We sell fishing boats and deck gear, and anglers ask us for a bow-mount electric trolling motor they can run with one foot while both hands are on the rod.
Please design one for our own range.

1. Supply: one 12 V battery with 1/4 in studs, behind the boat's 60 A breaker. Draw at most 50 A.
2. Thrust: the 50 lb class (222 N) at standstill. The structure must carry this at the deepest setting, on any heading, without yielding.
3. Depth: set by hand without tools. On a deck 600 mm above the water, the top of the motor body must reach 300 mm under.
4. Steering: by foot, to every heading. A full turn at full thrust takes at most 8 s.
5. Stowing: one person lays the motor flat on the deck. It then reaches at most 150 mm past the front of the mount, and stays put under 3 g shocks in chop or on a trailer. Each hand control for stowing and deploying needs 5 to 60 N.
6. Deck space: the mount fits 550 x 200 mm, cords apart. It is fixed with 1/4 in screws driven from above.
7. Mass: 14 kg at most, complete.
8. Foot pedal: within 280 x 220 mm. It steers, sets the speed, runs the propeller while pressed, and can keep it running.
9. The angler can check the battery's charge at the bow.
10. Conditions: fresh water, weed, spray, strong sun, air up to 40 °C, and now and then a stump or rock.
11. Volume: 30,000 a year.

The maker is a mid-sized marine equipment factory. It has machining, press work, welding, plastic moulding, painting and electronics assembly, and regular suppliers of castings, forgings, extrusions, powder-metal parts, rubber, composites, springs, motors and standard hardware.

---

**What the thrust does at full depth**

Deck height and immersion together put the top of the motor body at least 900 mm below the deck. I allow 1,005 mm, so the motor's axis lies 1,051 mm down. From there 222 N pulls on a long lever, and that moment governs nearly everything above the water.

The first choice is where the motor sits. At 12 V and 50 A it takes 600 W. I count on 360 W at the propeller, so 240 W becomes heat. In a 300 x 120 x 100 mm head, with 0.16 m² of skin shedding about 10 W/m²K, that means a rise of some 150 K, and a drive shaft and bevel gears would still be needed. Under water the heat is no problem, so the motor goes into the lower unit.

The upright shaft leaves the steering tube 1,009 mm above the thrust line, where it sees 224 N·m. A 28.6 mm stainless tube with a 1.5 mm wall would reach 273 MPa, above the 210 MPa or so at which 304 yields. I buy a pultruded glass-fibre tube, 28.6 mm outside and 19 mm inside. Its section modulus is 1,843 mm³, which gives 122 MPa against 400. It comes threaded 1-1/8-18 for the nose housing, and the motor leads run down its bore.

**Motor and propeller**

The body is 92 mm in diameter. Its steel tube is also the magnets' return path. Half of an estimated 2.7 mWb passes through each side, and 1.35 mWb over 6 x 147 mm is 1.5 T. A 3 mm wall would have to carry 3 T, which steel cannot. Each brush is 10 x 16 mm, so 50 A is 31 A/cm².

Thrust goes from the propeller through its 4 mm drive pin into the armature shaft, then through a shoulder into a 608 ball bearing and the nose. Two lip seals close the shaft exit. The 2 mm O-rings at both ends of the tube sit in 1.55 mm of room, a squeeze of about 22%.

The propeller has two blades and is 275 mm across, so its 137.5 mm radius stays inside the skeg, which reaches 139 mm below the axis and grounds first. The leading edges sweep back from the hub so that weed can slide off. Here the brief pinches: 360 W through the open ring between hub and tip gives 239 N even in an ideal propeller. I estimate about 162 N from the real one. A 350 mm propeller with the same losses would still give only about 193 N, and it would need a deeper skeg that reaches further past the stowed mount. I keep 275 mm, design the structure for 222 N, and report the shortfall.

**Turning a loaded shaft by foot**

The output tube turns in two bushings 125.5 mm apart. Full thrust loads the upper one with 1.8 kN and the lower with 2.0 kN. At a friction of 0.15 and a radius of 17.5 mm, steering takes 10 N·m.

Pedal cables lose on this number. A full turn is 63 J, and over 60 mm of pedal stroke that is more than 1,000 N at the foot. So a small 15 W motor steers, and the pedal only switches it. Four spur meshes give 46/12 x 34/12 x 44/12 x 74/12 = 245.6, hence 10.2 rpm from 2,500. The motor's 57 mN·m becomes about 11 N·m after gear losses, a thin margin. The last three wheels are sintered steel and the first cluster is acetal.

The coil cord to the head must not wind up. A pin in the output gear carries a loose ring round until its fin meets a lug, which allows 340° each way.

The steering housing is two A380 die castings. The upper bushing's 1.8 kN has to cross their joint, so four 5 mm spring pins take it in shear and the six screws only clamp.

**Getting a metre of shaft onto the deck**

Tipping the shaft as it stands would leave the motor almost a metre ahead of the mount. So the shaft first slides most of the way up through the output tube, then the housing tips 90° about a 10 mm pin, and a last push slides the motor over the mount. The skeg ends about 100 mm past the mount. A split depth collar with a hand knob sets the depth. Its lug lies in a notch of the output tube, so it carries both the hanging weight and the steering torque.

Upright, a second 10 mm pin locks the housing 68 mm ahead of the pivot. It holds 222 N x 1.07 m / 0.068 m = 3.5 kN. The hook pulls 9.6 mm from the middle of the wall, which bends the pin with about 310 MPa. That calls for hardened and tempered 420 stainless. A tilt knob, lever and wire rod draw the pin aside. Stowed, a collar above the motor snaps behind the hook of the deploy lever, and the body lies over two nylon rests.

The base is an extruded 6061-T6 channel with 5 mm walls, 93 mm apart inside, just wide enough for the 90 mm housing. Its flanges carry twelve deck holes. If the front pair alone held the mount down against forward thrust, each screw would take about 0.5 kN. Elastic pads above the pivot pin give 1 mm when the lower unit is hit, and then the wall takes the load.

**Pedal and boards**

The pedal has a rocker for steering, a heel button, and a side console with speed wheel and run-on slider. It only carries signals. The motor current stays on the control board in the channel, where gap pads lead its heat into the aluminium. Four lamps and a test key under an unbroken film show the battery.

**Making it at 30,000 a year**

Castings suit the nose, rear housing and cases, with draft and with stock on bores and seal seats. The deploy lever, collars, rests and propeller are moulded in PA6-GF30 for strength. The covers, head and most of the pedal are ASA, which stands sun, with walls of 2.5 to 3 mm. The channel is sawn and milled, the release lever stamped, and the armature shaft and output tube turned. The steering motor, wound armature, magnets, bushings, seals, springs' wire, cords and screws are bought.

**Order of assembly**

1. The control board and lead clamp go into the channel.
2. Gears, motor and output tube are built into the upturned upper case and closed with the lower one. The housing is pinned into the channel, then latch, linkage, rests and covers follow.
3. The brush gear goes over the commutator outside the nose, where its brushes can be drawn back, and the ball bearing follows. In the nose, its long screws are driven past the armature. Tube, rear housing, through bolts, propeller and shaft complete the lower unit.
4. The shaft passes up through the output tube; depth collar and head follow. The pedal is built separately.

**Check against the brief**

1. Supply: met. The propeller motor alone takes 50 A, and the steering motor would add a few amps while it runs, still under the 60 A breaker. So the control board then limits the steering motor to 5 A and the propeller motor to 45 A, which makes 50 A together. Meanwhile the thrust drops by about 7%. A full-current run is to be tested.
2. Thrust: missed, about 162 N estimated (±15%). A tank test must come before any figure is printed on the box. 222 N would take 360 W x (222/162)^1.5 = 577 W at this propeller, and so about 80 A at 12 V: do you accept less thrust, or may it run on 24 V? That takes about 40 A, but at the estimate's low end of 138 N it would be 600 W x (222/138)^1.5 / 24 V = 51 A, so the tank test must first show that 50 A is enough. Strength: at 222 N the shaft holds with 122 MPa against 400, and the latch pin with 310 MPa against the 500 or more at which hardened and tempered 420 yields. Channel, pivot pin and deck screws still need their sums for sideways thrust. The cases are missed locally at the deepest setting, with an estimated 181 MPa in two notches against a yield of 160 MPa. Under the thrust really expected they stay at 132 MPa. Both notches need more metal, with the stress at 222 N worked out again; this adds a little mass.
3. Depth: met, 405 mm under water.
4. Steering: every heading is met. A turn takes 5.9 s at rated speed; under full thrust this is to be tested, given the torque margin.
5. Stowing reach: met, about 100 mm. Hold at 3 g: to be tested. Control forces: missed narrowly. The tilt knob is within them: with 1.6 mm wire in the release spring it would start at about 4.4 N, so the wire is 1.7 mm, which gives 4.4 x (1.7/1.6)^4 = 5.6 N. But pushing the motor out with the deploy lever can pass 60 N if the shaft is dry and dirty. The deploy lever needs a longer handle that leans forward, clear of the turning head, its cord boot and the slack cord, sized by a test on such a shaft. The depth knob's force, at the torque that keeps the shaft from slipping, is still to be worked out and measured.
6. Deck space: met, about 485 x 176 mm with the tilt knob pressed. The deploy lever's longer handle may add at most 550 - 485 = 65 mm at the front. The sideplates come off to reach the deck screws.
7. Mass: about 12 kg estimated against 14 kg, but not shown until all cords and the metal still to be added are in the sum and a complete motor is weighed.
8. Pedal: met, about 245 x 188 mm.
9. Battery check: met, in four steps.
10. Conditions: to be tested. For a stump or rock, the energy that shaft and cases can take must first be worked out, as the pads give only 1 mm; if it is too little, the mount needs a breakaway. The boards are varnished, not potted.
11. Volume: the chosen processes suit 30,000 a year, but the hours of machining and assembly have yet to be set against the factory's capacity.

Two more weak spots remain. Running the steering into its end stop peaks at an estimated 30 N·m, and the acetal pinion has a margin of only 1.3, so it needs an endurance test. And the stowed propeller must be left level: upright, its tip would reach 6 mm below the deck plane. Nothing locks it level on a trailer, so it needs a blade clip.

The model that follows doesn't yet have the changes to cases and deploy lever, nor the blade clip. These and your answer on thrust hold up its release, because your brief isn't met without them.

design.py (build123d, millimetres) builds the pieces and their assembly, and ends with product, the parts list, where each made piece names the folder of its shop programs. Part 1 of 3:

FILE: design.py
"""Bow-mount electric trolling motor, 12 V, with power steering and a corded foot pedal."""
from functools import cache
from math import acos, asin, atan2, copysign, cos, degrees, hypot, pi, radians, sin, tan

from build123d import *


INCH = 25.4
SIDE, ALONG = Plane.XZ, Plane.YZ  # seen from -y, and seen along the boat
MOTOR_Z, DECK_Z, HEAD_Z = 139, 922, 1345
WALL = 2.5  # of the covers
COILS = {"brush": (0.7, 9), "rocker": (1, 7), "button": (1.2, 11)}  # wire and outside diameter of the springs

# Shaft and collars
SHAFT_D, SHAFT_BORE, SHAFT_L, SHAFT_Z = 1.125 * INCH, 19, 1219, 199
SHAFT_PITCH, SHAFT_THREAD_L = INCH / 18, 31  # 1-1/8-18 UNEF, screwed into the nose with sealant
LATCH_COLLAR_D, LATCH_COLLAR_H, LATCH_COLLAR_Z = 58.5, 14.5, 230.5
LATCH_SCREW, LATCH_LUG = (22, 6), 4.5
COLLAR_R, COLLAR_FLANGE, COLLAR_H, COLLAR_LUG, COLLAR_BOSS = 18, 21.5, 38.5, 8, 11
KNOB_AT, KNOB_W, KNOB_L, KNOB_H, KNOB_HUB, KNOB_SCREW = (-29, 19), 14, 32, 8, 3, (5, 25)
COLLAR_EAR = [(-10, 0), (-10, COLLAR_H), (-25, COLLAR_H, 5), (-43, 19, 12), (-25, 0, 5)]

# Lower unit: x from the shaft, z from the motor's axis
BODY_D, BODY_BORE, TUBE_X = 92, 80, (-165, -18)  # the wall returns the magnets' flux
TUBE_SEAT_D, TUBE_SEAT_L, LEAD_IN = 85.6, 9, (0.75, 2)  # bored H8 for the rear spigot; width and length of the O-ring's lead-in
REGISTER_D, REGISTER_PLAY, REGISTER_L = 91.8, 0.1, 8.3  # where the tube enters the nose
NOSE_X, SOCKET_D, SOCKET_TOP = -26, 39, 88
SOCKET_BORE, SOCKET_THREAD_Z, SOCKET_SEAT, SOCKET_FLOOR, LEAD_HOLE = 27.2, 57.5, 55, 48, 18
BOLT_SEAL = (7.4, 1.8)  # squeezes an O-ring onto the shank of each through bolt
NOSE_SKIN = [(-23.5, 50), (0, 49.7), (44, 47), (83, 40.3), (118, 29), (148, 13)]
NOSE_TIP = 155.5
NOSE_ROOM = [(TUBE_X[1], 43.8), (44, 42), (83, 36.3), (118, 25.2), (142, 13)]
SKEG = [(-25, -139, 2), (147, -12.5), (100, 20), (-14, 20), (-14, -53), (-51.5, -139, 1)]
TOP_FIN = [(10, 80), (121, 27), (100, 0), (10, 0)]
BOLT_R, BOLT_L, SEAT_X = 36, 250, 64  # through bolts, and the seat of the brush plate
BEARING, BEARING_BOSS, BEARING_SHOULDER, BOSS_ROOT_X = (8, 22, 7), 26.6, 20, 136  # a 608 bearing lies in an H7 seat of the nose, under the brush plate
BOLT_ANGLES, PLATE_ANGLES, PLATE_SCREW_R = (0, 180), (45, 225), 35  # the brush plate's screws pass outside the armature
NOSE_THREADS = [(BOLT_R, BOLT_ANGLES, 5, 0.8, 11), (PLATE_SCREW_R, PLATE_ANGLES, 3, 0.5, 9)]  # radius, angles, size, pitch and depth
GROOVE_W, GROOVE_DEPTH, FRONT_GROOVE, REAR_GROOVE = 2.7, 1.5, -21.7, -161  # for 2 mm O-rings
REAR_X, REAR_BOSS_X, SPIGOT_X, SPIGOT_D, SEAL_D = -175.5, -189.5, -157, TUBE_SEAT_D - REGISTER_PLAY, 19  # boss, spigot and seal
AXLE_D, AXLE_PLAY, AXLE_X, JOURNAL_D, JOURNAL_X = 10, 0.04, (-224, 72), BEARING[0] + 0.005, SEAT_X  # k5 for a 608 bearing
AXLE_SLOT = (1.2, 2)  # a screwdriver holds the armature here if the drive pin has sheared
STUD_D, STUD_L, RELIEF_D, RELIEF_W, DRIVE_PIN_D, DRIVE_PIN_X = 8, 17, 6.2, 2.5, 4, -193  # M8 nut and drive pin of the propeller
BUSH_D, BUSH_BORE, BUSH_L, BUSH_FLANGE = SEAL_D + 0.05, AXLE_D + 0.03, 12, (23, 2)  # the bore closes by 0.02 when pressed in
ARMATURE = [(5, -160), (8, -160), (8, -158), (24, -156), (31, -148), (31, -45), (27, -20), (12, 34), (14, 38), (14, 60), (5, 60)]
MAGNET_X, MAGNET_ARC, COMMUTATOR_R = (-150, -45), 130, 14
PLATE_R, PLATE_T, BRUSH, BRUSH_SPRING = 39.3, 3, (10, 13, 16), 10  # 31 A/cm2 on each brush
POCKET_FLOOR, POCKET_H, BRUSH_COVER_R, BRUSH_COVER_T = PLATE_T + 1.5, BRUSH[2] + 1.8, PLATE_SCREW_R + 6, 2
BRUSH_SCREW_R, BRUSH_PILOT = 28, (2.5, 9)  # two thread-cutting screws keep the cover on until the plate is in the nose
HUB_X, NUT_SEAT_X, HUB_BOSS_X = (-227.5, -176.5), -211, -191
BLADE_X, BLADE_PITCH, BLADE_RAKE, BLADE_SPAN = -229.5, 4 * INCH, -0.22, (-12, 156)  # the blades are raked forward
BLADE = [(-11, 134, 2.4), (0, 137.5, 3), (10, 131, 3.6), (22, 118, 4.2), (36, 103, 4.5), (52, 89, 4.5), (70, 75, 4.5),
         (90, 65, 4.2), (112, 57, 3.6), (134, 51, 3), (153, 46.8, 2)]  # angle, radius of the leading edge, and thickness
BLADE_TRAIL = [(30, -14), (-38, -14), (-38, 18), (-72, 22, 45), (-112, -3, 60), (-124, -22, 7), (-141, -17), (-160, -40), (-30, -60)]

# Head: x from the shaft, z from the foot of its socket
HEAD_WALL = 3
HEAD_PLAN = [(-118, 0), (-112, 24), (-95, 43), (-68, 54), (-30, 58), (20, 56), (70, 50), (120, 43), (152, 35), (171, 20), (178, 0)]
HEAD_STATIONS = range(-150, 211, 30)
HEAD_TOP = (65, 79.5, 92, 104, 114, 122, 128, 132.5, 135.3, 136, 135, 133, 130)
HEAD_SHOULDER = (65, 72, 80, 90, 100, 108, 114, 118.5, 121.5, 122.5, 122, 121, 119)
HEAD_SEAM = (56.5, 56.5, 56.5, 58, 63, 71, 80.5, 91, 100, 105, 106.5, 106.5, 106.5)
HEAD_WAIST = (48, 47, 45.5, 45, 48, 57, 68, 78, 87, 95, 98, 98.5, 98.5)
HEAD_CHINE = (41, 40, 38, 36, 35, 37, 48, 66, 77, 86, 90, 92, 93)
HEAD_KEEL = (37, 33.5, 30, 26, 23.5, 24, 34, 52, 63.5, 75, 82.5, 88, 91)
HEAD_SOCKET = [(0, 0), (27, 0, 6), (30.5, 8, 10), (33, 19, 20), (39, 27), (44, 48), (0, 48)]
HEAD_GRIP = [(84, 70), (100, 63.5), (112, 59, 5), (117, 71, 4), (134, 65, 5), (139, 77, 4), (157, 71, 6), (168, 89), (150, 96), (100, 86)]  # one with the shell
HEAD_BADGE = [(-68, -25, 3), (-10, -22, 60), (22, 0, 14), (-10, 22, 60), (-68, 25, 3)]
HEAD_SCREWS = [(-62, -33, 78), (-62, 33, 78), (116, -24, 112), (116, 24, 112)]  # x, y, and the height of the joint
SLEEVE_H, CROSS_BOLT_Z, CROSS_HOLE, CROSS_PAD = 74.5, 65.5, 5.2, 18.5  # the drill passes 6 mm over the shell's aft rim
BOOT_AT, BOOT_TILT, BOOT_L, BOOT_NECK = (-84, 0, 29.2), 8, 60, 22

# Mount: x from the shaft, z from the deck
BASE_X, BASE_T, BASE_H, BASE_IN, BASE_OUT, BASE_HALF = (-338, 78), 5, 58, 46.5, 51.5, 77
THROAT_X, THROAT_HALF = -50, 37
DECK_HOLES = [(x, y) for x in (-329, -289, -245, -205, -150, -115) for y in (-69, 69)]  # for 1/4-20 screws, whose heads pass the linkage and the boot
PIN_D, PIN_CHAMFER, PIVOT, PAD_TOP, LATCH, LATCH_SWING = 10, 0.5, (-112, 19.5), 42, (-44, 27), 7
PAD_W, PAD_FLANGE, PIVOT_LIFT = 6, 2, 1  # the pivot pin lifts this far against its pad, then bears on the wall
PIVOT_PIN_L, LATCH_PIN_L, LATCH_PIN_Y, HEEL_HOLE = 116, 120, -3.5, 10.8
LATCH_HEEL = (BASE_IN + BASE_OUT) / 2  # the latch pin swings about its far end
LATCH_SLOT = (LATCH_HEEL + BASE_OUT) * tan(radians(LATCH_SWING))
PLATE_SCREWS, REST_SCREWS, MOUNT_THREAD = [(-275, 40.5), (-17.5, 40.5)], [(26, 40.5), (60, 40.5)], 5
LIMITER_L, LIMITER_FLANGE = 4, 1  # a sleeve takes each screw's force off the sideplate
SCREW_SEAT = BASE_OUT + LIMITER_L
FLANK = [(-369, -30), (-349, 89.5, 77), (-160, 90, 700), (-15, 59), (-15, -30)]
FLANK_PANEL = [(-304, -32), (-265, 66, 40), (-160, 66, 600), (-40, 44), (-40, -32)]
POD = [(-77, -31), (-73, 35, 110), (-34, 85, 18), (94.5, 62, 9), (94.5, 38, 20), (86, 14, 30), (82, -31)]
VENTS = [[(-34, 47.5, 3), (-21, 66.5, 4), (30, 62, 200), (59.5, 54.5, 1.5), (59.5, 49, 1.5), (40, 47.5, 100)],
         [(-45, 29.5, 3), (-40, 40, 3), (40, 40, 100), (59.5, 38, 1.5), (59.5, 31.5, 1.5), (40, 29.5, 100)],
         [(-52, 9, 3), (-48, 22, 3), (40, 22, 100), (59.5, 19.5, 1.5), (59.5, 11.5, 1.5), (40, 9, 100)]]
FLANK_OUT, POD_OUT, REST_OUT, FLANK_HOLE = 82, 88, 58.5, (-165, 66)
REST = [(8, 22, 2), (79, 22, 2), (79, 1, 1), (91, 1, 2), (95, 21, 30), (102.5, 39, 20), (102.5, 84.2, 22), (35.5, 84.2, 40), (21.5, 105.5, 3), (8, 105.5, 5)]
COVER = [(-371.5, -30), (-351, 93, 80), (-215.5, 93, 3), (-213.5, -30)]
PANEL_X, PANEL_Z, METER_Z, FILM_T, PANEL_HOLES = -277, 83, 71.3, 0.25, (5.4, 16)  # the film seals the holes of lamps and key, and gives 0.8 to the finger
PANEL_DRAIN = 14  # width of the gutter that empties the panel's recess aft
WELL_X, WELL_HALF, WELL_Z = -244, 33, 77  # the stowed depth collar and its knob turn in this well of the cover, which is open to the front
PANEL = [(-35, 0, 75), (-25, -31, 8), (25, -31, 8), (35, 0, 75), (25, 31, 8), (-25, 31, 8)]
LAMPS, TEST_BUTTON = [(-5, 19 - 9.5 * k) for k in range(4)], (-17.5, -15.5)
METER, METER_SCREWS, METER_LEAD = (50, 52), [(-17, 2), (17, -12)], (20, 19)
CORD_AT, LEAD_AT, GROMMET_D = (-309, 32), (-224, 20), 8
BOARD_X, BOARD, BOARD_LIFT, BOARD_T = -271, (100, 80), 4, 1.6
BOARD_SCREWS = [(x, y) for x in (-45, 45) for y in (-35, 35)]
HEAT_PAD, HEAT_PADS = 30, [(-2, 13), (25, -24)]  # they lead the 6 W of transistors and diodes, and the steering bridge's 3 W, into the channel
POWER_PADS = {"battery +": (45, 20), "motor +": (-21, 30), "motor -": (-22, 11), "battery -": (-36, -4)}
PEDAL_PADS, STEERING_PADS, METER_PADS = (-44, -22), (44, -22), (45, -8)
CLAMP_X, CLAMP_SCREWS, CLAMP_H, CLAMP_T = -331, (-17, 17), 8, 3.2  # two bars grip the leads above the level of the board
RELEASE, RELEASE_T, RELEASE_Y, ROD_HOLE, ROD_D, ROD_Y = (-310, 22), 2.5, 60, (3, 37.5), 3, 55.5  # the rod runs between wall and lever
SPRING_HOLE, SPRING_HOLE_D = (2.3, 24.7), 2.7  # takes the bent end of the release spring
TANG_END, TANG_ANGLE, TANG_W, TANG_L = (-63.5, 26.7), -15, 7.5, 17
TANG_NECK = [(13, 0, 2), (8, 1.3, 2.5), (3.5, 0, 2), (0, 0, 1.5)]  # along, depth and radius: it keys the knob
SPACER_D, SPACER_SHOULDER, SPACER_L = (10, 7, 4.2), RELEASE_Y - BASE_OUT - 0.1, RELEASE_Y - BASE_OUT + RELEASE_T + 0.2
RELEASE_SWING = 19.6  # until the latch pin meets the end of its slot

# Steering housing, in the mount's frame
CASE_X, CASE_HALF, CASE_WALL, CASE_FLOOR, CASE_JOINT, CASE_TOP = (-122, 57), 45, 3.5, 40, 62, 107.5  # width, wall and joint
CASE_PLAN = [(CASE_X[0], -CASE_HALF, 7), (CASE_X[1], -CASE_HALF, 7), (CASE_X[1], CASE_HALF, 7), (CASE_X[0], CASE_HALF, 7)]
CASE_SIDE = [(-125, 50), (-120, 101.3, 18), (-25, 106.5, 1200), (56, 103.5, 15), (60, 50)]
CASE_END = [(-47, 50), (-46, 87), (-34, 108), (34, 108), (46, 87), (47, 50)]
CASE_SCREWS = [(-78, -38), (-78, 38), (22, -38), (22, 38), (50, 0), (-92, 24)]
CASE_PINS, CASE_PIN_D, CASE_PIN_L = [(x, y) for x in (-105, 40) for y in (-38, 38)], 5, 14  # spring pins carry the upper bushing's load across the joint
EAR_X, EAR_TOP = PIVOT[0] - PIVOT[1] + BASE_T, 91.5
CASE_LEAD, LEAD_FLOOR = (-112.5, 19), 68  # in a recess, so that the stowed housing doesn't lie on its lead
TAIL_R, TAIL_Z, TUBE_Z, BUSHING_D, BUSHING_L, UPPER_BUSHING_Z = 30, -26, (-42, 116), 39, 24, 83.5
TUBE_D, TUBE_BORE, SEAT_D, SEAT_FLATS, SEAT_Z, TUBE_GROOVES, NOTCH_X = 35, 29, 40, 36, (64, 72), (-33, 100), 1.5
TUBE_MOUTH = (0.6, 4)  # both mouths are flared, so that no edge scores the shaft
TUBE_JOURNAL, TUBE_GROOVE, TUBE_SHOULDER, NOTCH_DEPTH = TUBE_D - 0.1, (32.6, 2), TUBE_Z[0] + BUSHING_L + 2, COLLAR_LUG + 0.3
GEAR_HUB, GEAR_HUB_TOP, GEAR_BORE = 42.2, UPPER_BUSHING_Z - 2.6, TUBE_D + 0.2
HOOK_FOOT = [(-60, 41), (-48, 32), (-47.5, 18.5), (-38, BASE_T, 1), (-15, BASE_T, 2), (-5, 41)]  # its lip is 8 thick under the latch pin
PLAIN_FOOT = [(-38, 41), (-36, BASE_T, 2), (-15, BASE_T, 2), (-5, 41)]
PIVOT_LUG = [(-120.5, 41), (-119.8, 11, 8), (-102, 11, 8), (-88, 41)]
LEVER_LUG = [(23, 41), (25.5, 4, 7), (52.5, 4, 7), (55, 41)]
# The four meshes from the output back to the motor: module, wheel's teeth, bearing of the pinion, underside and top of the wheel
MESHES = [(1.5, 46, 192, 66, 74), (1.25, 34, 115, 75, 81), (1, 44, 230, 82, 87), (0.6, 74, 194, 87.5, 92.5)]
PINION, SHIFT, GEAR_PIN_D, GEAR_PIN_L, GEAR_PIN_Z, GEAR_BUSH_D = 12, 0.3, 6, 40, (52, 58, 59), 8
GATE_POST = (9, 0)  # the first cluster is gated on a post in its recess, clear of the hub's running face
STEER_MOTOR_D, STEER_MOTOR_Z, STEER_MOTOR_HOLES = 36, (33, 83), 12.5
CHASE_D, CHASE_R = 6, 19.5  # the motor's leads rise here beside its can
MOTOR_CUSHION = 1.6  # room for the 2 mm O-ring that presses the motor onto its pegs
# A pin in the output gear takes a loose ring along until its fin meets a lug: nearly a turn each way, and the coil cord can't wind up
STOP_PIN_R, STOP_PIN_D, STOP_PIN_Z, STOP_LUG_R, STOP_FIN_R, STOP_T, RING_SWING = 27, 5, (59.5, 73.5), 32.5, 37, 5, 170
STOP_ANGLE, STEER_SWING = MESHES[0][2], 2 * RING_SWING
LEVER_PIN, LEVER_PIN_D, LEVER_HALF, LEVER_WALL = (45, 12), 6, 34.5, 3
LEVER_FREE, LEVER_SWING = 6, 10  # the hook lets go of the latch collar; the lever has pushed it out
LEVER_FLOOR, CATCH, UNDERCUT = -43, (21.5, -63), 20  # the collar's pull draws the undercut catch shut
LEVER_BACK = [(-70, LEVER_FLOOR), (29, LEVER_FLOOR, 4), (46, -28, 45), (88, -12, 42), (99.5, 30, 120), (106.5, 150), (-70, 150)]
LEVER_EDGE = [(130, 126.5), (101.5, 126.5), (100.5, 119.5), (97, 116), (84.5, 82), (55.5, 26.7, 8), (30, 20, 20), (-35, -26.5), (-37.5, -24.5), (-46, -31), (-49, -37), (-80, -37), (-80, 160), (130, 160)]
LEVER_HOOK = [(26, -20), (32.6, -20), (32.9, -37), (46, -27), (57.5, -22), (43, -87, 5), (35, -85, 3), (CATCH[0] + 0.3, -71, 1), (CATCH[0], CATCH[1] + 1), (26, CATCH[1] + 1)]
HOOK_BEVEL = [(0, -10), (60, -10), (43, -87, 5), (35, -85), (0, -85)]
LEVER_HOLLOWS = [[(33.1, -15), (33.7, -78.5), (37, -82, 1), (40.7, -82, 1), (55, -15)], [(24.5, -62), (24.7, -70), (29.2, -75), (29.4, -62)]]
LEVER_WINDOW = [(-40, -23.8, 23), (29.6, -23.8, 10), (29.6, 23.8, 10), (-40, 23.8, 23)]

# Pedal: x to the right, y toward the toe, z up
PEDAL_AT, PEDAL_FOOT, PEDAL_TOP = (-524, 0, 532), 2.5, 8
PEDAL = [(0, 92.5, 900), (-89, 85, 14), (-94, 0, 800), (-87, -77, 14), (0, -113, 180), (86, -73, 30), (149.5, -56.5, 10), (154.5, 10, 600), (148.5, 75.5, 10), (88, 86, 200)]
ROCKER = [(0, 88.5, 1200), (-84, 84, 14), (-88.5, 0, 1200), (-84, -77, 12), (0, -110, 190), (84, -77, 12), (88.5, 0, 1200), (84, 84, 14)]
TREAD = Plane((0, 0, 38), x_dir=(1, 0, 0), z_dir=(0, -sin(radians(5)), cos(radians(5))))
ROCKER_SKIRT, ROCKER_AXIS, ROCKER_SWING, UPRIGHTS, ROCKER_STOP, ROCKER_STOP_Y = 18, 25, 3.5, (-12, 58), 70, (20, -66)
ROCKER_PIN_D, ROCKER_PIN_L, ROCKER_PIN_Y, ROCKER_HOLES = 8, 84, 23, (7.95, 8.3)  # knurled into the upright at the toe
UPRIGHT_R = (8.5, 13.5)  # plastic round the pin's axis, as much as the tread leaves room for
ROCKER_NOTCH = [(0, -27, 13), (-26, -56, 90), (-44, -112), (44, -112), (26, -56, 90)]
CORNER_PAD = [(69, 66, 4), (4, 69, 5), (34, 33, 90), (73, 18, 5)]
CHEVRONS = [[(0, 75, 3), (26, 30, 90), (72, 13, 4), (73, -28, 5), (35, -1, 150), (0, 50, 3)],
            [(0, 36, 2), (33, -9, 150), (72, -33, 5), (70, -76, 6), (30, -38, 180), (0, 10, 4)]]
ROCKER_SPRINGS, SPRING_BAR = [(-51, 77), (51, 77), (0, -27)], 31
BUTTON = [(0, -29.5, 11.5), (-24.5, -57, 88), (-36.5, -94, 3), (0, -101.5, 140), (36.5, -94, 3), (24.5, -57, 88)]
BUTTON_PADS = [[(0, -35, 6), (-17, -53.5, 3), (17, -53.5, 3)], [(-18.5, -58, 2), (-24, -70, 3), (24, -70, 3), (18.5, -58, 2)],
               [(-25.5, -74, 2), (-30.5, -87, 3), (30.5, -87, 3), (25.5, -74, 2)]]
BUTTON_Z, BUTTON_ARM, BUTTON_ROOT, BUTTON_SEAT, BUTTON_SWING = 13.5, 2, -22, 27, 2.2
BUTTON_SCREWS, BUTTON_SPRING, BUTTON_STOPS, BUTTON_LIFT = [(-20, 8), (20, 8)], (0, -76), [(-21, -59), (21, -59)], 3
SIDE_COVER = [(89.5, 85, 2), (148, 75, 10), (154, 10, 600), (149, -56, 10), (89.5, -71.5, 2)]
SIDE_COVER_TOP, HUMP_TOP, SIDE_SCREWS = 26.5, 45, [(110, 10), (144, 10), (116, -55)]
WHEEL_AT, WHEEL_R, WHEEL_W, WHEEL_RIBS, POT_X, CRADLE_X = (118, 50, 33.5), 23, 14, 26, 102, 132
WHEEL_FIN, WHEEL_STOP_X = (3, 8.5), 127.3  # a fin on the hub meets a saddle of the base, short of the potentiometer's own ends
SLIDER_AT, SLIDER_WINDOW, SLIDER_KNOB, SLIDER_Z, SLIDER_NOSE = (111, -35), (22, 19), 10, 21.8, 104
SLIDER_TRAVEL = SLIDER_WINDOW[0] - SLIDER_KNOB
DETENT = [(96, 18.7), (107, 18.7), (112.5, 20.4), (116, 19.9), (119, 20.7), (125, 18.7), (145, 18.7)]
DETENT_T, DETENT_SCREW = 1.6, (141, -38.5)
PEDAL_OUTLINE = [(-72, -55, 2), (109, -55, 2), (109, -19, 2), (92.6, -19, 2), (92.6, -34, 1), (-72, -34, 2)]

PEDAL_BOARD_Z, SWITCH_TOP, PEDAL_CORD_PADS, POT_PADS = 10.2, 16.1, (100.8, -23), (98.8, -29)
STEER_SWITCHES, HEEL_SWITCH, MODE_SWITCH = [(-62, -45), (62, -45)], (0, -47), (100, -40)
PEDAL_BOARD_SCREWS, PEDAL_CORD_X = [(-48, -45), (36, -45), (74, -45)], 95
FEET = [(-75, 70), (75, 70), (-72, -64), (72, -64), (136, -10), (0, -87), *[(0, y) for y in UPRIGHTS]]  # two carry the rocker's uprights
CORD_POSTS = [(PEDAL_CORD_X + 5.2, 35), (PEDAL_CORD_X, 18), (PEDAL_CORD_X + 5.2, 1)]  # they pinch the cord in a zigzag


def polar(r, angle, about=(0, 0)):
    return about[0] + r * cos(radians(angle)), about[1] + r * sin(radians(angle))

def box(x0, x1, y0, y1, r=0):
    return [(x0, y0, r), (x1, y0, r), (x1, y1, r), (x0, y1, r)]


def outline(corners, inset=0):
    """A closed wire through corners (x, y, radius), drawn `inset` further in."""
    points = [Vector(*corner[:2]) for corner in corners]
    before, after = points[-1:] + points[:-1], points[1:] + points[:1]
    hand, turns = copysign(1, sum(a.cross(b).Z for a, b in zip(points, after))), []
    for a, b, c, corner in zip(before, points, after, corners):
        u, v = (b - a).normalized(), (c - b).normalized()
        half, left = atan2(u.cross(v).Z, u.dot(v)) / 2, Vector(-u.Y - v.Y, u.X + v.X).normalized()
        tip, way = b + left * hand * inset / cos(half), copysign(1, half)
        r = max(corner[2] - inset * hand * way, 0.3) if any(corner[2:]) else 0
        turns.append((tip - u * r * tan(abs(half)), tip + left * way * r * (1 / cos(half) - 1), tip + v * r * tan(abs(half))))
    edges = []
    for turn, following in zip(turns, turns[1:] + turns[:1]):
        edges += [Edge.make_three_point_arc(*turn)] if turn[0] != turn[2] else []
        edges.append(Edge.make_line(turn[2], following[0]))
    return Wire(edges)


def drafted(corners, *levels, on=Plane.XY):
    """An outline raised through levels (height, inset)."""
    return Solid.make_loft([on.offset(height) * outline(corners, inset) for height, inset in levels], ruled=True)


def prism(corners, z0, z1, inset=0, on=Plane.XY):
    return Solid.extrude(Face(on.offset(z0) * outline(corners, inset)), on.z_dir * (z1 - z0))


def rib(corners, z0, z1, draft=0.7, on=Plane.XY):
    """An outline at z0 that narrows toward z1."""
    return drafted(corners, (z0, 0), (z1, abs(z1 - z0) * tan(radians(draft))), on=on)


def rod(d, z0, z1, at=(0, 0), draft=0, on=Plane.XY):
    """A round of diameter d at z0 that narrows toward z1."""
    foot, long = Plane(on.from_local_coords((*at, z0)), z_dir=on.z_dir * copysign(1, z1 - z0)), abs(z1 - z0)
    return Solid.make_cone(d / 2, d / 2 - long * tan(radians(draft)), long, foot) if draft else Solid.make_cylinder(d / 2, long, foot)


def web(corners, y, thick, root, draft=1):
    """An upright plate of this side outline that thins downward from the height `root`."""
    leans = [Pos(0, y + way * thick / 2, root) * Rot(-way * draft, 0, 0) * Pos(0, 0, -root) for way in (-1, 1)]
    return Solid.make_loft([lean * (SIDE * outline(corners)) for lean in leans], ruled=True)


def spun(profile, inset=0):
    """A profile (r, z, radius) turned about z."""
    return Solid.revolve(Face(SIDE * outline(profile, inset)), 360, Axis.Z)


def skin(rings):
    """A solid ruled from ring to ring; a ring is a list of edges, and the first and last are flat."""
    sides = [Face.make_surface_from_curves(a, b) for low, high in zip(rings, rings[1:]) for a, b in zip(low, high)]
    return Solid(Shell([Face(Wire(rings[0])), *sides, Face(Wire(rings[-1]))]))


def cut(*tools):
    add(tools, mode=Mode.SUBTRACT)


# Lower unit

def ogive(points, tip, lead):
    """A bullet along x: straight through `lead`, a curve through `points`, and a round tip."""
    curve = Edge.make_spline([Vector(p) for p in points])
    end = Edge.make_three_point_arc(points[-1], (tip - (tip - points[-1][0]) * 0.27, points[-1][1] * 0.58), (tip, 1))
    back = Wire.make_polygon([(tip, 1), (tip, 0), (lead[0][0], 0), *lead, points[0]], close=False)
    return Rot(-70, 0, 0) * Solid.revolve(Face(Wire([curve, end, *back.edges()])), 360, Axis.X)


def nose_room(more=0):
    return ogive([(x, r + more) for x, r in NOSE_ROOM], 149 + more, [(NOSE_X - 20, 47.2 + more / 2)])


def make_nose(machined=True):
    flare, (_, seat, wide) = LEAD_IN[0], BEARING
    boss = rod(BEARING_BOSS, SEAT_X, NOSE_TIP, draft=-0.8, on=ALONG).fuse(rod(60, BOSS_ROOT_X, NOSE_TIP, on=ALONG)).cut(rod(BEARING_SHOULDER, SEAT_X, NOSE_TIP, draft=0.8, on=ALONG))
    with BuildPart() as nose:
        add(ogive(NOSE_SKIN, NOSE_TIP, [(NOSE_X, 47.5)]))
        add(rod(SOCKET_D, SOCKET_TOP, 30, draft=-0.7))
        add(drafted(SKEG, (-3, 8), (-1.25, 0), (1.25, 0), (3, 8), on=SIDE))
        add(drafted(TOP_FIN, (-2.5, 4), (-1, 0), (1, 0), (2.5, 4), on=SIDE))
        cut(nose_room().cut(boss, *[rod(9.5, SEAT_X, 110, polar(BOLT_R, a), -1.5, ALONG) for a in BOLT_ANGLES + PLATE_ANGLES]))
        cut(rod(SOCKET_BORE - 0.3, SOCKET_TOP, SOCKET_FLOOR, draft=1.2), rod(seat - 0.4, SEAT_X, SEAT_X + wide, draft=2, on=ALONG))
        if machined:
            cut(rod(REGISTER_D, NOSE_X, TUBE_X[1], on=ALONG), rod(REGISTER_D + 2 * flare, NOSE_X, NOSE_X + 2, draft=30, on=ALONG), rod(seat, SEAT_X, SEAT_X + wide, on=ALONG))
            cut(rod(SHAFT_D, SOCKET_TOP, SOCKET_THREAD_Z), rod(SOCKET_BORE, SOCKET_TOP, SOCKET_SEAT), rod(LEAD_HOLE, SOCKET_TOP, 38))
            for r, angles, d, pitch, depth in NOSE_THREADS:
                cut(*[rod(size, SEAT_X, SEAT_X + deep, polar(r, a), on=ALONG) for a in angles for size, deep in ((d, depth), (d - pitch, depth + 2 * pitch))])
    return nose.part


def make_magnet_tube():
    (x0, x1), rim, r, bore = TUBE_X, BODY_D / 2, (REGISTER_D - REGISTER_PLAY) / 2, BODY_BORE / 2
    g0, g1, seat = FRONT_GROOVE - GROOVE_W / 2, FRONT_GROOVE + GROOVE_W / 2, TUBE_SEAT_D / 2
    with BuildPart() as tube:
        with BuildSketch(SIDE):
            Polygon((seat + LEAD_IN[0], x0), (rim, x0), (rim, x1 - REGISTER_L), (r, x1 - REGISTER_L), (r, g0), (r - GROOVE_DEPTH, g0), (r - GROOVE_DEPTH, g1),
                    (r, g1), (r, x1 - 0.5), (r - 0.5, x1), (bore, x1), (bore, x0 + TUBE_SEAT_L + 1), (seat, x0 + TUBE_SEAT_L), (seat, x0 + LEAD_IN[1]), align=None)
        revolve(axis=Axis.Z)
    return tube.part


def make_rear_housing(stock=0):
    """With `stock`: the casting, before it is turned."""
    r, spigot, face = BODY_D / 2, SPIGOT_D / 2, TUBE_X[0]
    g0, g1 = REAR_GROOVE - GROOVE_W / 2, REAR_GROOVE + GROOVE_W / 2
    turned = [(r, REAR_X), (r, face), (spigot, face), (spigot, g0), (spigot - GROOVE_DEPTH, g0), (spigot - GROOVE_DEPTH, g1), (spigot, g1), (spigot, SPIGOT_X - 0.6), (spigot - 0.6, SPIGOT_X)]
    cast = [(r + stock + 0.3, REAR_X), (r + stock, face + stock), (spigot + stock + 0.3, face + stock), (spigot + stock, SPIGOT_X)]
    with BuildPart() as housing:
        with BuildSketch(SIDE):
            Polygon((0, REAR_BOSS_X), (12.6, REAR_BOSS_X), (13, REAR_X), *(cast if stock else turned), (39.8, SPIGOT_X), (39, REAR_X + 4),
                    (13, REAR_X + 4), (12.7, face + stock), (0, face + stock), align=None)
        revolve(axis=Axis.Z)
        cut(rod(SEAL_D - 2 * stock, REAR_BOSS_X, face + 1, draft=2 * bool(stock)), rod(SEAL_D + 1.2, REAR_BOSS_X, REAR_BOSS_X + 4, draft=20))  # with a lead-in for the seals
        for a in BOLT_ANGLES:
            cut(rod(5.4, REAR_X, REAR_X + 5, polar(BOLT_R, a)), rod(BOLT_SEAL[0], REAR_X, REAR_X + BOLT_SEAL[1], polar(BOLT_R, a)))
    return housing.part


def make_bronze_bush():
    with BuildPart() as bush:
        Cylinder(BUSH_FLANGE[0] / 2, BUSH_FLANGE[1], align=(Align.CENTER, Align.CENTER, Align.MIN))
        Cylinder(BUSH_D / 2, BUSH_L, align=(Align.CENTER, Align.CENTER, Align.MAX))
        Hole(BUSH_BORE / 2)
    return bush.part


def make_armature_shaft():
    (x0, x1), r, j = AXLE_X, (AXLE_D - AXLE_PLAY) / 2, JOURNAL_D / 2
    shoulder, stud, neck = x0 + STUD_L, STUD_D / 2, RELIEF_D / 2
    with BuildPart() as shaft:
        with BuildSketch(SIDE):
            Polygon((0, x0), (stud - 0.8, x0), (stud, x0 + 0.8), (stud, shoulder - RELIEF_W), (neck, shoulder - RELIEF_W), (neck, shoulder),
                    (r - 0.5, shoulder), (r, shoulder + 0.5), (r, JOURNAL_X), (j, JOURNAL_X), (j, x1 - 0.5), (j - 0.5, x1), (0, x1), align=None)
        revolve(axis=Axis.Z)
        cut(rod(DRIVE_PIN_D, -6, 6, (0, DRIVE_PIN_X), on=SIDE), prism(box(-6, 6, -AXLE_SLOT[0] / 2, AXLE_SLOT[0] / 2), x0, x0 + AXLE_SLOT[1]))
    return shaft.part


LONG_SCREWS, SHORT_SCREWS = [polar(PLATE_SCREW_R, -a) for a in PLATE_ANGLES], [polar(BRUSH_SCREW_R, a) for a in PLATE_ANGLES]


def brush_plate_holes():
    """The long screws pass right through; the bosses of the short ones are cored up to their pilots."""
    return [rod(3.7, 0, PLATE_T + POCKET_H - pilot, at, 0.6) for screws, pilot in ((LONG_SCREWS, 0), (SHORT_SCREWS, BRUSH_PILOT[1])) for at in screws]


def make_brush_plate():
    """Its z points aft from the seat in the nose."""
    top, half, end = PLATE_T + POCKET_H, BRUSH[0] / 2 + 0.2, COMMUTATOR_R + BRUSH[1] + BRUSH_SPRING
    with BuildPart() as plate:
        with BuildSketch():
            Circle(PLATE_R)
            Circle(BEARING_SHOULDER / 2, mode=Mode.SUBTRACT)
            with PolarLocations(BOLT_R + 2, 2, BOLT_ANGLES[0]):
                SlotOverall(10, 6, mode=Mode.SUBTRACT)
        extrude(amount=PLATE_T)
        for way in (-1, 1):
            add(rib(box(-half - 2.6, half + 2.6, way * (COMMUTATOR_R + 1.5), way * (end + 2), 1.5), PLATE_T, top) & rod(2 * PLATE_R - 0.3, PLATE_T, top, draft=1))
            cut(rib(box(-half, half, way * COMMUTATOR_R, way * end), POCKET_FLOOR, top, -0.6))
        add([rod(8, PLATE_T, top, at, 0.6) for at in LONG_SCREWS + SHORT_SCREWS])
        cut(*brush_plate_holes(), *[rod(BRUSH_PILOT[0], top, top - BRUSH_PILOT[1], at, 0.5) for at in SHORT_SCREWS])
    return plate.part


def make_brush_cover():
    with BuildPart() as cover:
        with BuildSketch():
            Circle(BRUSH_COVER_R)
            Circle(COMMUTATOR_R + 2.5, mode=Mode.SUBTRACT)
            with PolarLocations(BOLT_R + 2, 2, BOLT_ANGLES[0]):
                SlotOverall(10, 6, mode=Mode.SUBTRACT)
            with Locations(*LONG_SCREWS, *SHORT_SCREWS):
                Circle(1.7, mode=Mode.SUBTRACT)
            SlotOverall(2 * (COMMUTATOR_R + BRUSH[1]), 4.6, rotation=90, mode=Mode.SUBTRACT)  # each lead follows its brush in this slot as it wears
        extrude(amount=BRUSH_COVER_T)
    return cover.part


def on_blade(angle, r, lift=0):
    """A point of the blades' screw surface."""
    return Vector(*polar(r, 180 - angle), BLADE_X + BLADE_PITCH * angle / 360 - BLADE_RAKE * (r - BODY_D / 2) + lift)


def hub_ring(r, z=None, floor=HUB_X[0] + 3.5):
    """A ring at z, or one that climbs from `floor` along both blades and drops back between them."""
    (a0, a1), steps = BLADE_SPAN, list(range(17))
    climb = [(a, max(on_blade(a, r).Z, floor)) for a in (a0 + (a1 - a0) * k / 16 for k in steps)]
    low, high = climb[0][1], climb[-1][1]
    drop = [(a1 + (a0 + 180 - a1) * k / 16, high + (low - high) * k / 16) for k in steps]
    return [Edge.make_spline([Vector(*polar(r, turn - a), z or height) for a, height in run], parameters=steps) for turn in (180, 0) for run in (climb, drop)]


def make_propeller():
    r, slot, (aft, front), sections = BODY_D / 2, DRIVE_PIN_D / 2 + 0.1, HUB_X, []
    for angle, reach, thick in BLADE:
        sides = [[on_blade(angle, q, way * t / 2) for q, t in ((r - 2, thick), ((r + reach) / 2 - 1, thick * 0.9 + 0.4), (reach, 1.2))] for way in (1, -1)]
        sections.append(Wire([Edge.make_spline(sides[0]), Edge.make_line(sides[0][2], sides[1][2]), Edge.make_spline(sides[1][::-1]), Edge.make_line(sides[1][0], sides[0][0])]))
    blade = Solid.make_loft(sections).cut(prism(BLADE_TRAIL, aft - 10, front))
    with BuildPart() as propeller:
        add(skin([hub_ring(r - 2, aft), hub_ring(r - 0.4, aft + 2), hub_ring(r + 0.1), hub_ring(r - 0.45, front)]))
        cut(rod(2 * r - 6.2, front, aft + 3, draft=0.6))
        with PolarLocations(0, 2):
            add(blade)
        add([rod(31, aft + 2, NUT_SEAT_X + 3, draft=1), rod(17, NUT_SEAT_X, HUB_BOSS_X, draft=0.7), rib(box(-4.6, 4.6, -16.6, 16.6, 2), aft + 2, HUB_BOSS_X)])
        with PolarLocations(0, 4, 45):
            add(rib(box(7, r - 2, -1.5, 1.5), aft + 2, HUB_BOSS_X - 2, 0.6))
        cut(rod(25, aft, NUT_SEAT_X, draft=1), rod(AXLE_D + 0.1, NUT_SEAT_X, HUB_BOSS_X))
        cut(prism(box(-slot, slot, -13.4, 13.4), DRIVE_PIN_X - DRIVE_PIN_D / 2, HUB_BOSS_X))  # slot of the drive pin
        with PolarLocations(0, 2):
            cut(rib(box(-slot, slot, 8.5, 13.4), DRIVE_PIN_X - DRIVE_PIN_D / 2, NUT_SEAT_X + 3))
    return propeller.part


# Shaft, collars and head

def make_shaft():
    with BuildPart() as shaft:
        with BuildSketch():
            Circle(SHAFT_D / 2)
            Circle(SHAFT_BORE / 2, mode=Mode.SUBTRACT)
        extrude(amount=SHAFT_L)
        cut(rod(CROSS_HOLE, -20, 20, (0, HEAD_Z + CROSS_BOLT_Z - SHAFT_Z), on=ALONG))
    return shaft.part


def latch_collar_hole():
    return rod(4.5, -LATCH_LUG - 1, 40, LATCH_SCREW, on=ALONG)


def latch_collar_slit():
    return rib(box(-1.2, 1.2, 5, LATCH_COLLAR_D / 2 + 1), 0, LATCH_COLLAR_H, 0.6)


def latch_collar_hollow():
    """The groove under the collar, and the pockets of its screw and nut."""
    r, bore, top, y = LATCH_COLLAR_D / 2, SHAFT_D / 2, LATCH_COLLAR_H - 3, LATCH_SCREW[0]
    groove = spun([(bore + 3, -1), (r - 3, -1), (r - 3.3, top, 3), (bore + 3.3, top, 0.5)]).cut(rib(box(-LATCH_LUG, LATCH_LUG, 0, r), -1, top + 1, -0.6))
    return groove.fuse(*[rib(box(way * LATCH_LUG, way * 35, y - half, y + half), -1, top - 1, 0.6) for way, half in ((-1, 4.3), (1, 3.65))])


def make_latch_collar():
    r, bore = LATCH_COLLAR_D / 2, SHAFT_D / 2 + 0.01
    with BuildPart() as collar:
        add(spun([(bore, 0), (r, 0), (r - 0.25, LATCH_COLLAR_H, 6), (bore, LATCH_COLLAR_H)]))
        cut(latch_collar_hollow(), latch_collar_slit(), latch_collar_hole())
    return collar.part


def depth_collar_slit(end):
    """Like the bore, it widens from the knob's screw toward either end."""
    return rib(box(-48, -10, -1.6, 1.6), KNOB_AT[1], end, -0.6)


def make_depth_collar():
    r, rim, top, low = COLLAR_R, COLLAR_FLANGE, COLLAR_H + 1, -COLLAR_LUG - 1
    barrel = [(0, low), (r, low), (r, -7.2), (rim, -6.9), (rim, -4.4), (r, -4.1), (r, -0.2), (rim, 0.2), (rim, 3), (r, 3.3), (r, top - 4.3), (rim, top - 4), (rim, top), (0, top)]
    side = [(-50, 0), (NOTCH_X + 0.1, 0), (NOTCH_X + 0.2, -COLLAR_LUG), (30, -COLLAR_LUG), (30, COLLAR_H), (-50, COLLAR_H)]
    with BuildPart() as collar:
        add(drafted(COLLAR_EAR, (-9, 0.2), (0, 0), (9, 0.2), on=SIDE))
        for way in (-1, 1):
            cut(drafted(COLLAR_EAR, (way * 5, 3.2), (way * 9, 3), on=SIDE))
            add([rod(14.4, 0, way * COLLAR_BOSS, KNOB_AT, 1, SIDE), rib(box(KNOB_AT[0], -13, KNOB_AT[1] - 1.6, KNOB_AT[1] + 1.6), 0, way * 9.5, 1, SIDE)])
        add(spun(barrel) & drafted(side, (-25, 0.3), (0, 0), (25, 0.3), on=SIDE))
        for end in (low, top):
            cut(rod(SHAFT_D + 0.02, KNOB_AT[1], end, draft=-0.52), depth_collar_slit(end))
        for way in (-1, 1):  # the nut fits either side
            cut(rod(5.5, 0, way * 12, KNOB_AT, -1, SIDE), rib([polar(4.565, a, KNOB_AT) for a in range(0, 360, 60)], way * (COLLAR_BOSS - 4.7), way * 12, -0.5, SIDE))
    return collar.part


def knob_pockets():
    return [rib(box(-4.7, 4.7, way * 7, way * 13.6, 2), 0, KNOB_H - WALL, 1) for way in (-1, 1)]


def make_depth_knob():
    with BuildPart() as knob:
        add(drafted(box(-KNOB_W / 2, KNOB_W / 2, -KNOB_L / 2, KNOB_L / 2, 5), (0, 0), (KNOB_H - 2, 0.2), (KNOB_H, 1.8)))
        add(rod(12, 0, -KNOB_HUB, draft=2))
        cut(*knob_pockets(), rod(8, KNOB_H, KNOB_H - 2, draft=10), make_hex_bolt(*KNOB_SCREW))
    return knob.part


def head_line(heights, x):
    """The height at x of one of the head's lines: a smooth curve through its stations."""
    k, t = divmod((x - HEAD_STATIONS.start) / HEAD_STATIONS.step, 1)
    a, b, c, d = heights[int(k) - 1:int(k) + 3]
    return b + t * (c - a + t * (2 * a - 5 * b + 4 * c - d + t * (3 * (b - c) + d - a))) / 2


def head_ring(inset, heights=None, lift=0):
    plan = Edge.make_spline([Vector(p) for p in HEAD_PLAN] + [Vector(x, -y) for x, y in HEAD_PLAN[-2:0:-1]], periodic=True)
    points = [plan @ (k / 48) + (plan % (k / 48)).cross(Vector(0, 0, 1)) * inset for k in range(48)]
    points = [p + Vector(0, 0, lift + (head_line(heights, p.X) if heights else 0)) for p in points]
    ways = [(points[(k + 1) % 48] - points[k - 1]) / 2 for k in range(48)] * 2
    return [Edge.make_spline((points * 2)[a:b + 1], [ways[a], ways[b]], parameters=list(range(a, b + 1)), scale=False) for a, b in ((4, 21), (21, 27), (27, 44), (44, 52))]


def above(heights, lift=0):
    """All that lies over one of the head's lines."""
    curve = Edge.make_spline([Vector(x, 100, z + lift) for x, z in zip(HEAD_STATIONS, heights)])
    frame = Wire.make_polygon([curve @ 1, (HEAD_STATIONS[-1], 100, 200), (HEAD_STATIONS[0], 100, 200), curve @ 0], close=False)
    return Solid.extrude(Face(Wire([curve, *frame.edges()])), (0, -200, 0))


@cache
def head_cover_body(wall=0):
    rings = [head_ring(wall - 0.2, None, 40), head_ring(wall - 0.2, HEAD_SEAM, -3), head_ring(wall + 2.2, HEAD_SHOULDER, -0.4 * wall),
             head_ring(wall * 0.6 + 17, HEAD_TOP, 3 - wall), head_ring(wall + 18, None, 150)]
    return skin(rings).cut(above(HEAD_TOP, -wall * 1.1))


def make_head_cover():
    with BuildPart() as cover:
        add(head_cover_body() & above(HEAD_SEAM))
        cut(head_cover_body(HEAD_WALL).cut(*[rod(8, z, 140, (x, y), -0.7) for x, y, z in HEAD_SCREWS]))
        cut(rib(HEAD_BADGE, 90, 135, -3) & above(HEAD_TOP, -1))
        cut(*[rod(3.5, z, head_line(HEAD_TOP, x) - 4, (x, y), 0.5) for x, y, z in HEAD_SCREWS])
    return cover.part

@cache
def head_shell_body(wall=0):
    rings = [head_ring(wall - 0.3, None, 125), head_ring(wall - 0.3, HEAD_SEAM, 3), head_ring(wall + 0.8, HEAD_WAIST, 0.1 * wall),
             head_ring(wall * 0.9 + 4.5, HEAD_CHINE, 0.5 * wall), head_ring(wall * 0.5 + 20, HEAD_KEEL, wall - 2.5), head_ring(wall + 21, None, 5)]
    grip = Solid.make_loft([Pos(0, y, lift + 1.2 * wall) * (SIDE * outline(HEAD_GRIP)) for y, lift in ((-16, 12), (-9, 0), (9, 0), (16, 12))], ruled=True)
    socket = Pos(0, 0, wall) * spun([(max(r - wall, 0), *rest) for r, *rest in HEAD_SOCKET])
    return (skin(rings) & above(HEAD_KEEL, wall * 1.1)).fuse(grip, socket)


HEAD_BOOT = Pos(BOOT_AT) * Rot(0, BOOT_TILT, 0)

def make_head_shell(drilled=True):
    inside = [rod(SHAFT_D + 5.5, SLEEVE_H, 1, draft=-0.6), rib(box(-CROSS_PAD + 0.1, CROSS_PAD - 0.1, -5.5, 5.5, 1), SLEEVE_H - 2, 1, -0.6),
              rib(box(-1.1, 1.1, -50, 50), 50, 1, -0.5), HEAD_BOOT * rod(34, 1, 4.8, draft=20)]
    with BuildPart() as shell:
        add(head_shell_body().cut(above(HEAD_SEAM)))
        cut(head_shell_body(HEAD_WALL).cut(*inside))
        add([inside[0], inside[1], *[rod(14, z, 20, (x, y), -0.7) & head_shell_body(1) for x, y, z in HEAD_SCREWS]])
        cut(*[rod(9, z - HEAD_WALL, 15, (x, y), -0.7) for x, y, z in HEAD_SCREWS], *[rod(4.6, z - HEAD_WALL, z, (x, y)) for x, y, z in HEAD_SCREWS])
        cut(rod(SHAFT_D + 0.1, SLEEVE_H, 0, draft=-0.5), rod(BOOT_NECK + 0.4, 20, 40, BOOT_AT[:2]))
        with PolarLocations(0, 4, 45):
            add(prism(box(SHAFT_D / 2 + 0.03, SHAFT_D / 2 + 2, -0.8, 0.8), 0, SLEEVE_H))  # ribs that centre the shaft
        if drilled:
            cut(rod(CROSS_HOLE, -22, 22, (0, CROSS_BOLT_Z), on=ALONG))
    return shell.part


# Steering housing

def gear_places():
    """Where each gear stands and how it is turned, from the output gear to the motor's pinion."""
    places = [((0, 0), 0)]
    for module, teeth, bearing, *_ in MESHES:
        centre, turned = places[-1]
        places.append((polar(module * (teeth + PINION) / 2, bearing, centre), bearing + 180 + ((bearing - turned) * teeth - 180) / PINION))
    return places


GEARS = gear_places()
GEAR_PINS, STEER_MOTOR_AT = [centre for centre, _ in GEARS[1:4]], GEARS[4][0]
CLUSTER_Z = [(MESHES[k][3] - 0.5, MESHES[k + 1][4]) for k in range(3)]
MOTOR_PEGS = [polar(way * STEER_MOTOR_HOLES, MESHES[3][2] + 90, STEER_MOTOR_AT) for way in (-1, 1)]


def teeth_face(module, teeth):
    """Involute teeth of 20 degrees; pinions are shifted out, wheels in."""
    shift, angle, pitch = SHIFT if teeth == PINION else -SHIFT, radians(20), module * teeth / 2
    base, tip, root = pitch * cos(angle), pitch + module * (1 + shift), pitch - module * (1.25 - shift)
    radii = [root, *[max(base, root + 0.1) * (1 - k) + tip * k for k in (0, 0.45, 1)]]
    rolls = [acos(min(base / r, 1)) for r in radii]
    halves = [degrees((pi / 2 + 2 * shift * tan(angle) - 0.08) / teeth + tan(angle) - angle - tan(a) + a) for a in rolls]
    edges = []
    for k in range(teeth):
        up, down, following = ([Vector(polar(r, 360 * n / teeth + way * h)) for r, h in zip(radii, halves)] for n, way in ((k, -1), (k, 1), (k + 1, -1)))
        edges += [Edge.make_line(*up[:2]), Edge.make_three_point_arc(*up[1:]), Edge.make_line(up[3], down[3]),
                  Edge.make_three_point_arc(*down[:0:-1]), Edge.make_line(down[1], down[0]), Edge.make_line(down[0], following[0])]
    return Face(Wire(edges))


def make_cluster(k, bore=GEAR_BUSH_D):
    """The wheel of mesh k + 1 over the pinion of mesh k."""
    (low, high), (module, teeth, _, under, _) = CLUSTER_Z[k], MESHES[k + 1]
    with BuildPart() as cluster:
        extrude(teeth_face(MESHES[k][0], PINION), under - low, dir=(0, 0, 1))
        extrude(Pos(0, 0, under - low) * teeth_face(module, teeth), high - under, dir=(0, 0, 1))
        Hole(bore / 2)
    return cluster.part


def make_first_cluster():
    top = CLUSTER_Z[2][1] - CLUSTER_Z[2][0]
    with BuildPart() as cluster:
        add(make_cluster(2, GEAR_PIN_D + 0.2))
        cut(spun([(5.6, top), (5.8, top - 2.5), (18.6, top - 2.5), (18.8, top)]))
        add(rod(2.6, top - 2.5, top, GATE_POST, 3))
    return cluster.part


def gear_seat(play=0.15):
    with BuildSketch() as seat:
        Circle(SEAT_D / 2 + play)
        Rectangle(SEAT_D + 2, SEAT_FLATS + 2 * play, mode=Mode.INTERSECT)
    return seat.face()


def make_output_gear():
    module, teeth, _, low, high = MESHES[0]
    with BuildPart() as gear:
        extrude(teeth_face(module, teeth), high - low, dir=(0, 0, 1))
        add(rod(GEAR_HUB, 0, GEAR_HUB_TOP - low))
        Hole(GEAR_BORE / 2)
        with Locations(polar(STOP_PIN_R, STOP_ANGLE)):
            Hole(STOP_PIN_D / 2)
        extrude(gear_seat(), SEAT_Z[1] - low, dir=(0, 0, 1), mode=Mode.SUBTRACT)
    return gear.part


def make_stop_ring():
    bore, high = SEAT_D / 2 + 0.3, MESHES[0][3] - CASE_FLOOR - CASE_WALL - 0.6
    with BuildPart() as ring:
        add(spun([(bore, 0), (STOP_LUG_R - 1.5, 0), (STOP_LUG_R - 1.55, WALL), (bore + 3.2, WALL), (bore + 3, high), (bore + 0.25, high)]))
        add(rib(box(bore + 1, STOP_FIN_R, -STOP_T / 2, STOP_T / 2), 0, high - 1))
    return ring.part


def make_output_tube():
    (z0, z1), r, shoulder, root, half = TUBE_Z, TUBE_JOURNAL / 2, TUBE_SHOULDER, TUBE_GROOVE[0] / 2, TUBE_GROOVE[1] / 2
    bore, (flare, long) = TUBE_BORE / 2, TUBE_MOUTH
    grooves = [[(r, z - half), (root, z - half), (root, z + half), (r, z + half)] for z in TUBE_GROOVES]
    with BuildPart() as tube:
        with BuildSketch(SIDE):
            Polygon((bore, z0 + long), (bore + flare, z0), (r - 0.5, z0), (r, z0 + 0.5), *grooves[0], (r, shoulder), (SEAT_D / 2, shoulder), (SEAT_D / 2, SEAT_Z[1]), (r, SEAT_Z[1]),
                    *grooves[1], (r, z1 - 0.5), (r - 0.5, z1), (bore + flare, z1), (bore, z1 - long), align=None)
        revolve(axis=Axis.Z)
        with PolarLocations(0, 2):
            cut(prism(box(-20, 20, SEAT_FLATS / 2, 25), SEAT_Z[0], SEAT_Z[1]))
        cut(prism(box(NOTCH_X, 20, -20, 20), z1 - NOTCH_DEPTH, z1))  # the depth collar's lug lies here
    return tube.part


def upper_case_body(wall=0):
    body = drafted(CASE_PLAN, (CASE_JOINT, wall), (110, wall + 1.3)) & prism(CASE_SIDE, -50, 50, wall, SIDE) & prism(CASE_END, -130, 70, wall, ALONG)
    return body.cut(Pos(CASE_LEAD) * drafted(box(-20, 6, -6.5, 6.5, 5), (LEAD_FLOOR - wall, -wall), (112, -wall - 1.2)))


def case_bores(z0, z1, pins, machined):
    """The bushing's seat and the gear pins' holes, as cut or as cored."""
    seat = rod(BUSHING_D, z0, z1) if machined else rod(BUSHING_D - 0.8, z0, z1, draft=1.3)
    return [seat, *[rod(GEAR_PIN_D, a, b, at) if machined else rod(GEAR_PIN_D - 0.6, a, b - copysign(0.5, b - a), at, 2) for at, (a, b) in zip(GEAR_PINS, pins)]]


def case_pin_holes(end, machined):
    """Cored from the joint to `end`, and then drilled for half a spring pin."""
    cored = [rod(CASE_PIN_D - 0.6, CASE_JOINT, end, at, 1.5) for at in CASE_PINS]
    return cored + [rod(CASE_PIN_D, CASE_JOINT, CASE_JOINT + copysign(CASE_PIN_HOLE, end - CASE_JOINT), at) for at in CASE_PINS if machined]


CASE_PIN_HOLE = CASE_PIN_L / 2 + 0.5
UPPER_PINS = [(high + 0.3, z + GEAR_PIN_L + 1) for (_, high), z in zip(CLUSTER_Z, GEAR_PIN_Z)]
LOWER_PINS = [(low, z - 1) for (low, _), z in zip(CLUSTER_Z, GEAR_PIN_Z)]


def make_upper_case(machined=True):
    bosses = [rod(46, UPPER_BUSHING_Z, 108, draft=-1.5), *[rod(9.4, z, 108, at, -1.5) for at, (z, _) in zip(GEAR_PINS, UPPER_PINS)],
              *[rod(8.4, CASE_JOINT, 108, at, -1.3) for at in CASE_SCREWS + CASE_PINS], *[rod(5.5, STEER_MOTOR_Z[1], 108, at, -1.5) for at in MOTOR_PEGS]]
    with BuildPart() as case:
        add([upper_case_body(), rod(52, 103.5, CASE_TOP, draft=45)])
        for y in (-30, 30):
            add(drafted(box(EAR_X, CASE_X[0] + 7, y - 3, y + 3, 1), (CASE_JOINT, 0), (EAR_TOP - 2, 0.5), (EAR_TOP, 1.5)))
        cut(upper_case_body(CASE_WALL).cut(*bosses))
        add([rod(2.4, STEER_MOTOR_Z[1], STEER_MOTOR_Z[1] - 3, at, 2) for at in MOTOR_PEGS])
        cut(*[rod(3.7, CASE_JOINT, CASE_JOINT + 13, at, 1.5) for at in CASE_SCREWS], *case_bores(UPPER_BUSHING_Z, CASE_TOP, UPPER_PINS, machined))
        cut(rod(GROMMET_D, LEAD_FLOOR, LEAD_FLOOR - CASE_WALL, CASE_LEAD), *case_pin_holes(CASE_JOINT + 13, machined))
    return case.part

def lower_case_body(wall=0):
    well = [rod(d + 2 * (CASE_WALL - wall), CASE_FLOOR + wall + 0.5, STEER_MOTOR_Z[0] - 7 + wall, at, 2)
            for d, at in ((STEER_MOTOR_D + 1.6, STEER_MOTOR_AT), (CHASE_D, polar(CHASE_R, MESHES[3][2] - 90, STEER_MOTOR_AT)))]
    tail = rod(2 * (TAIL_R - wall), TAIL_Z + wall, CASE_FLOOR + wall + 0.5, draft=-1.3)
    return drafted(CASE_PLAN, (CASE_JOINT, 1.3 * wall), (CASE_FLOOR + wall, 1.3 * wall + 0.5)).fuse(*well, tail)
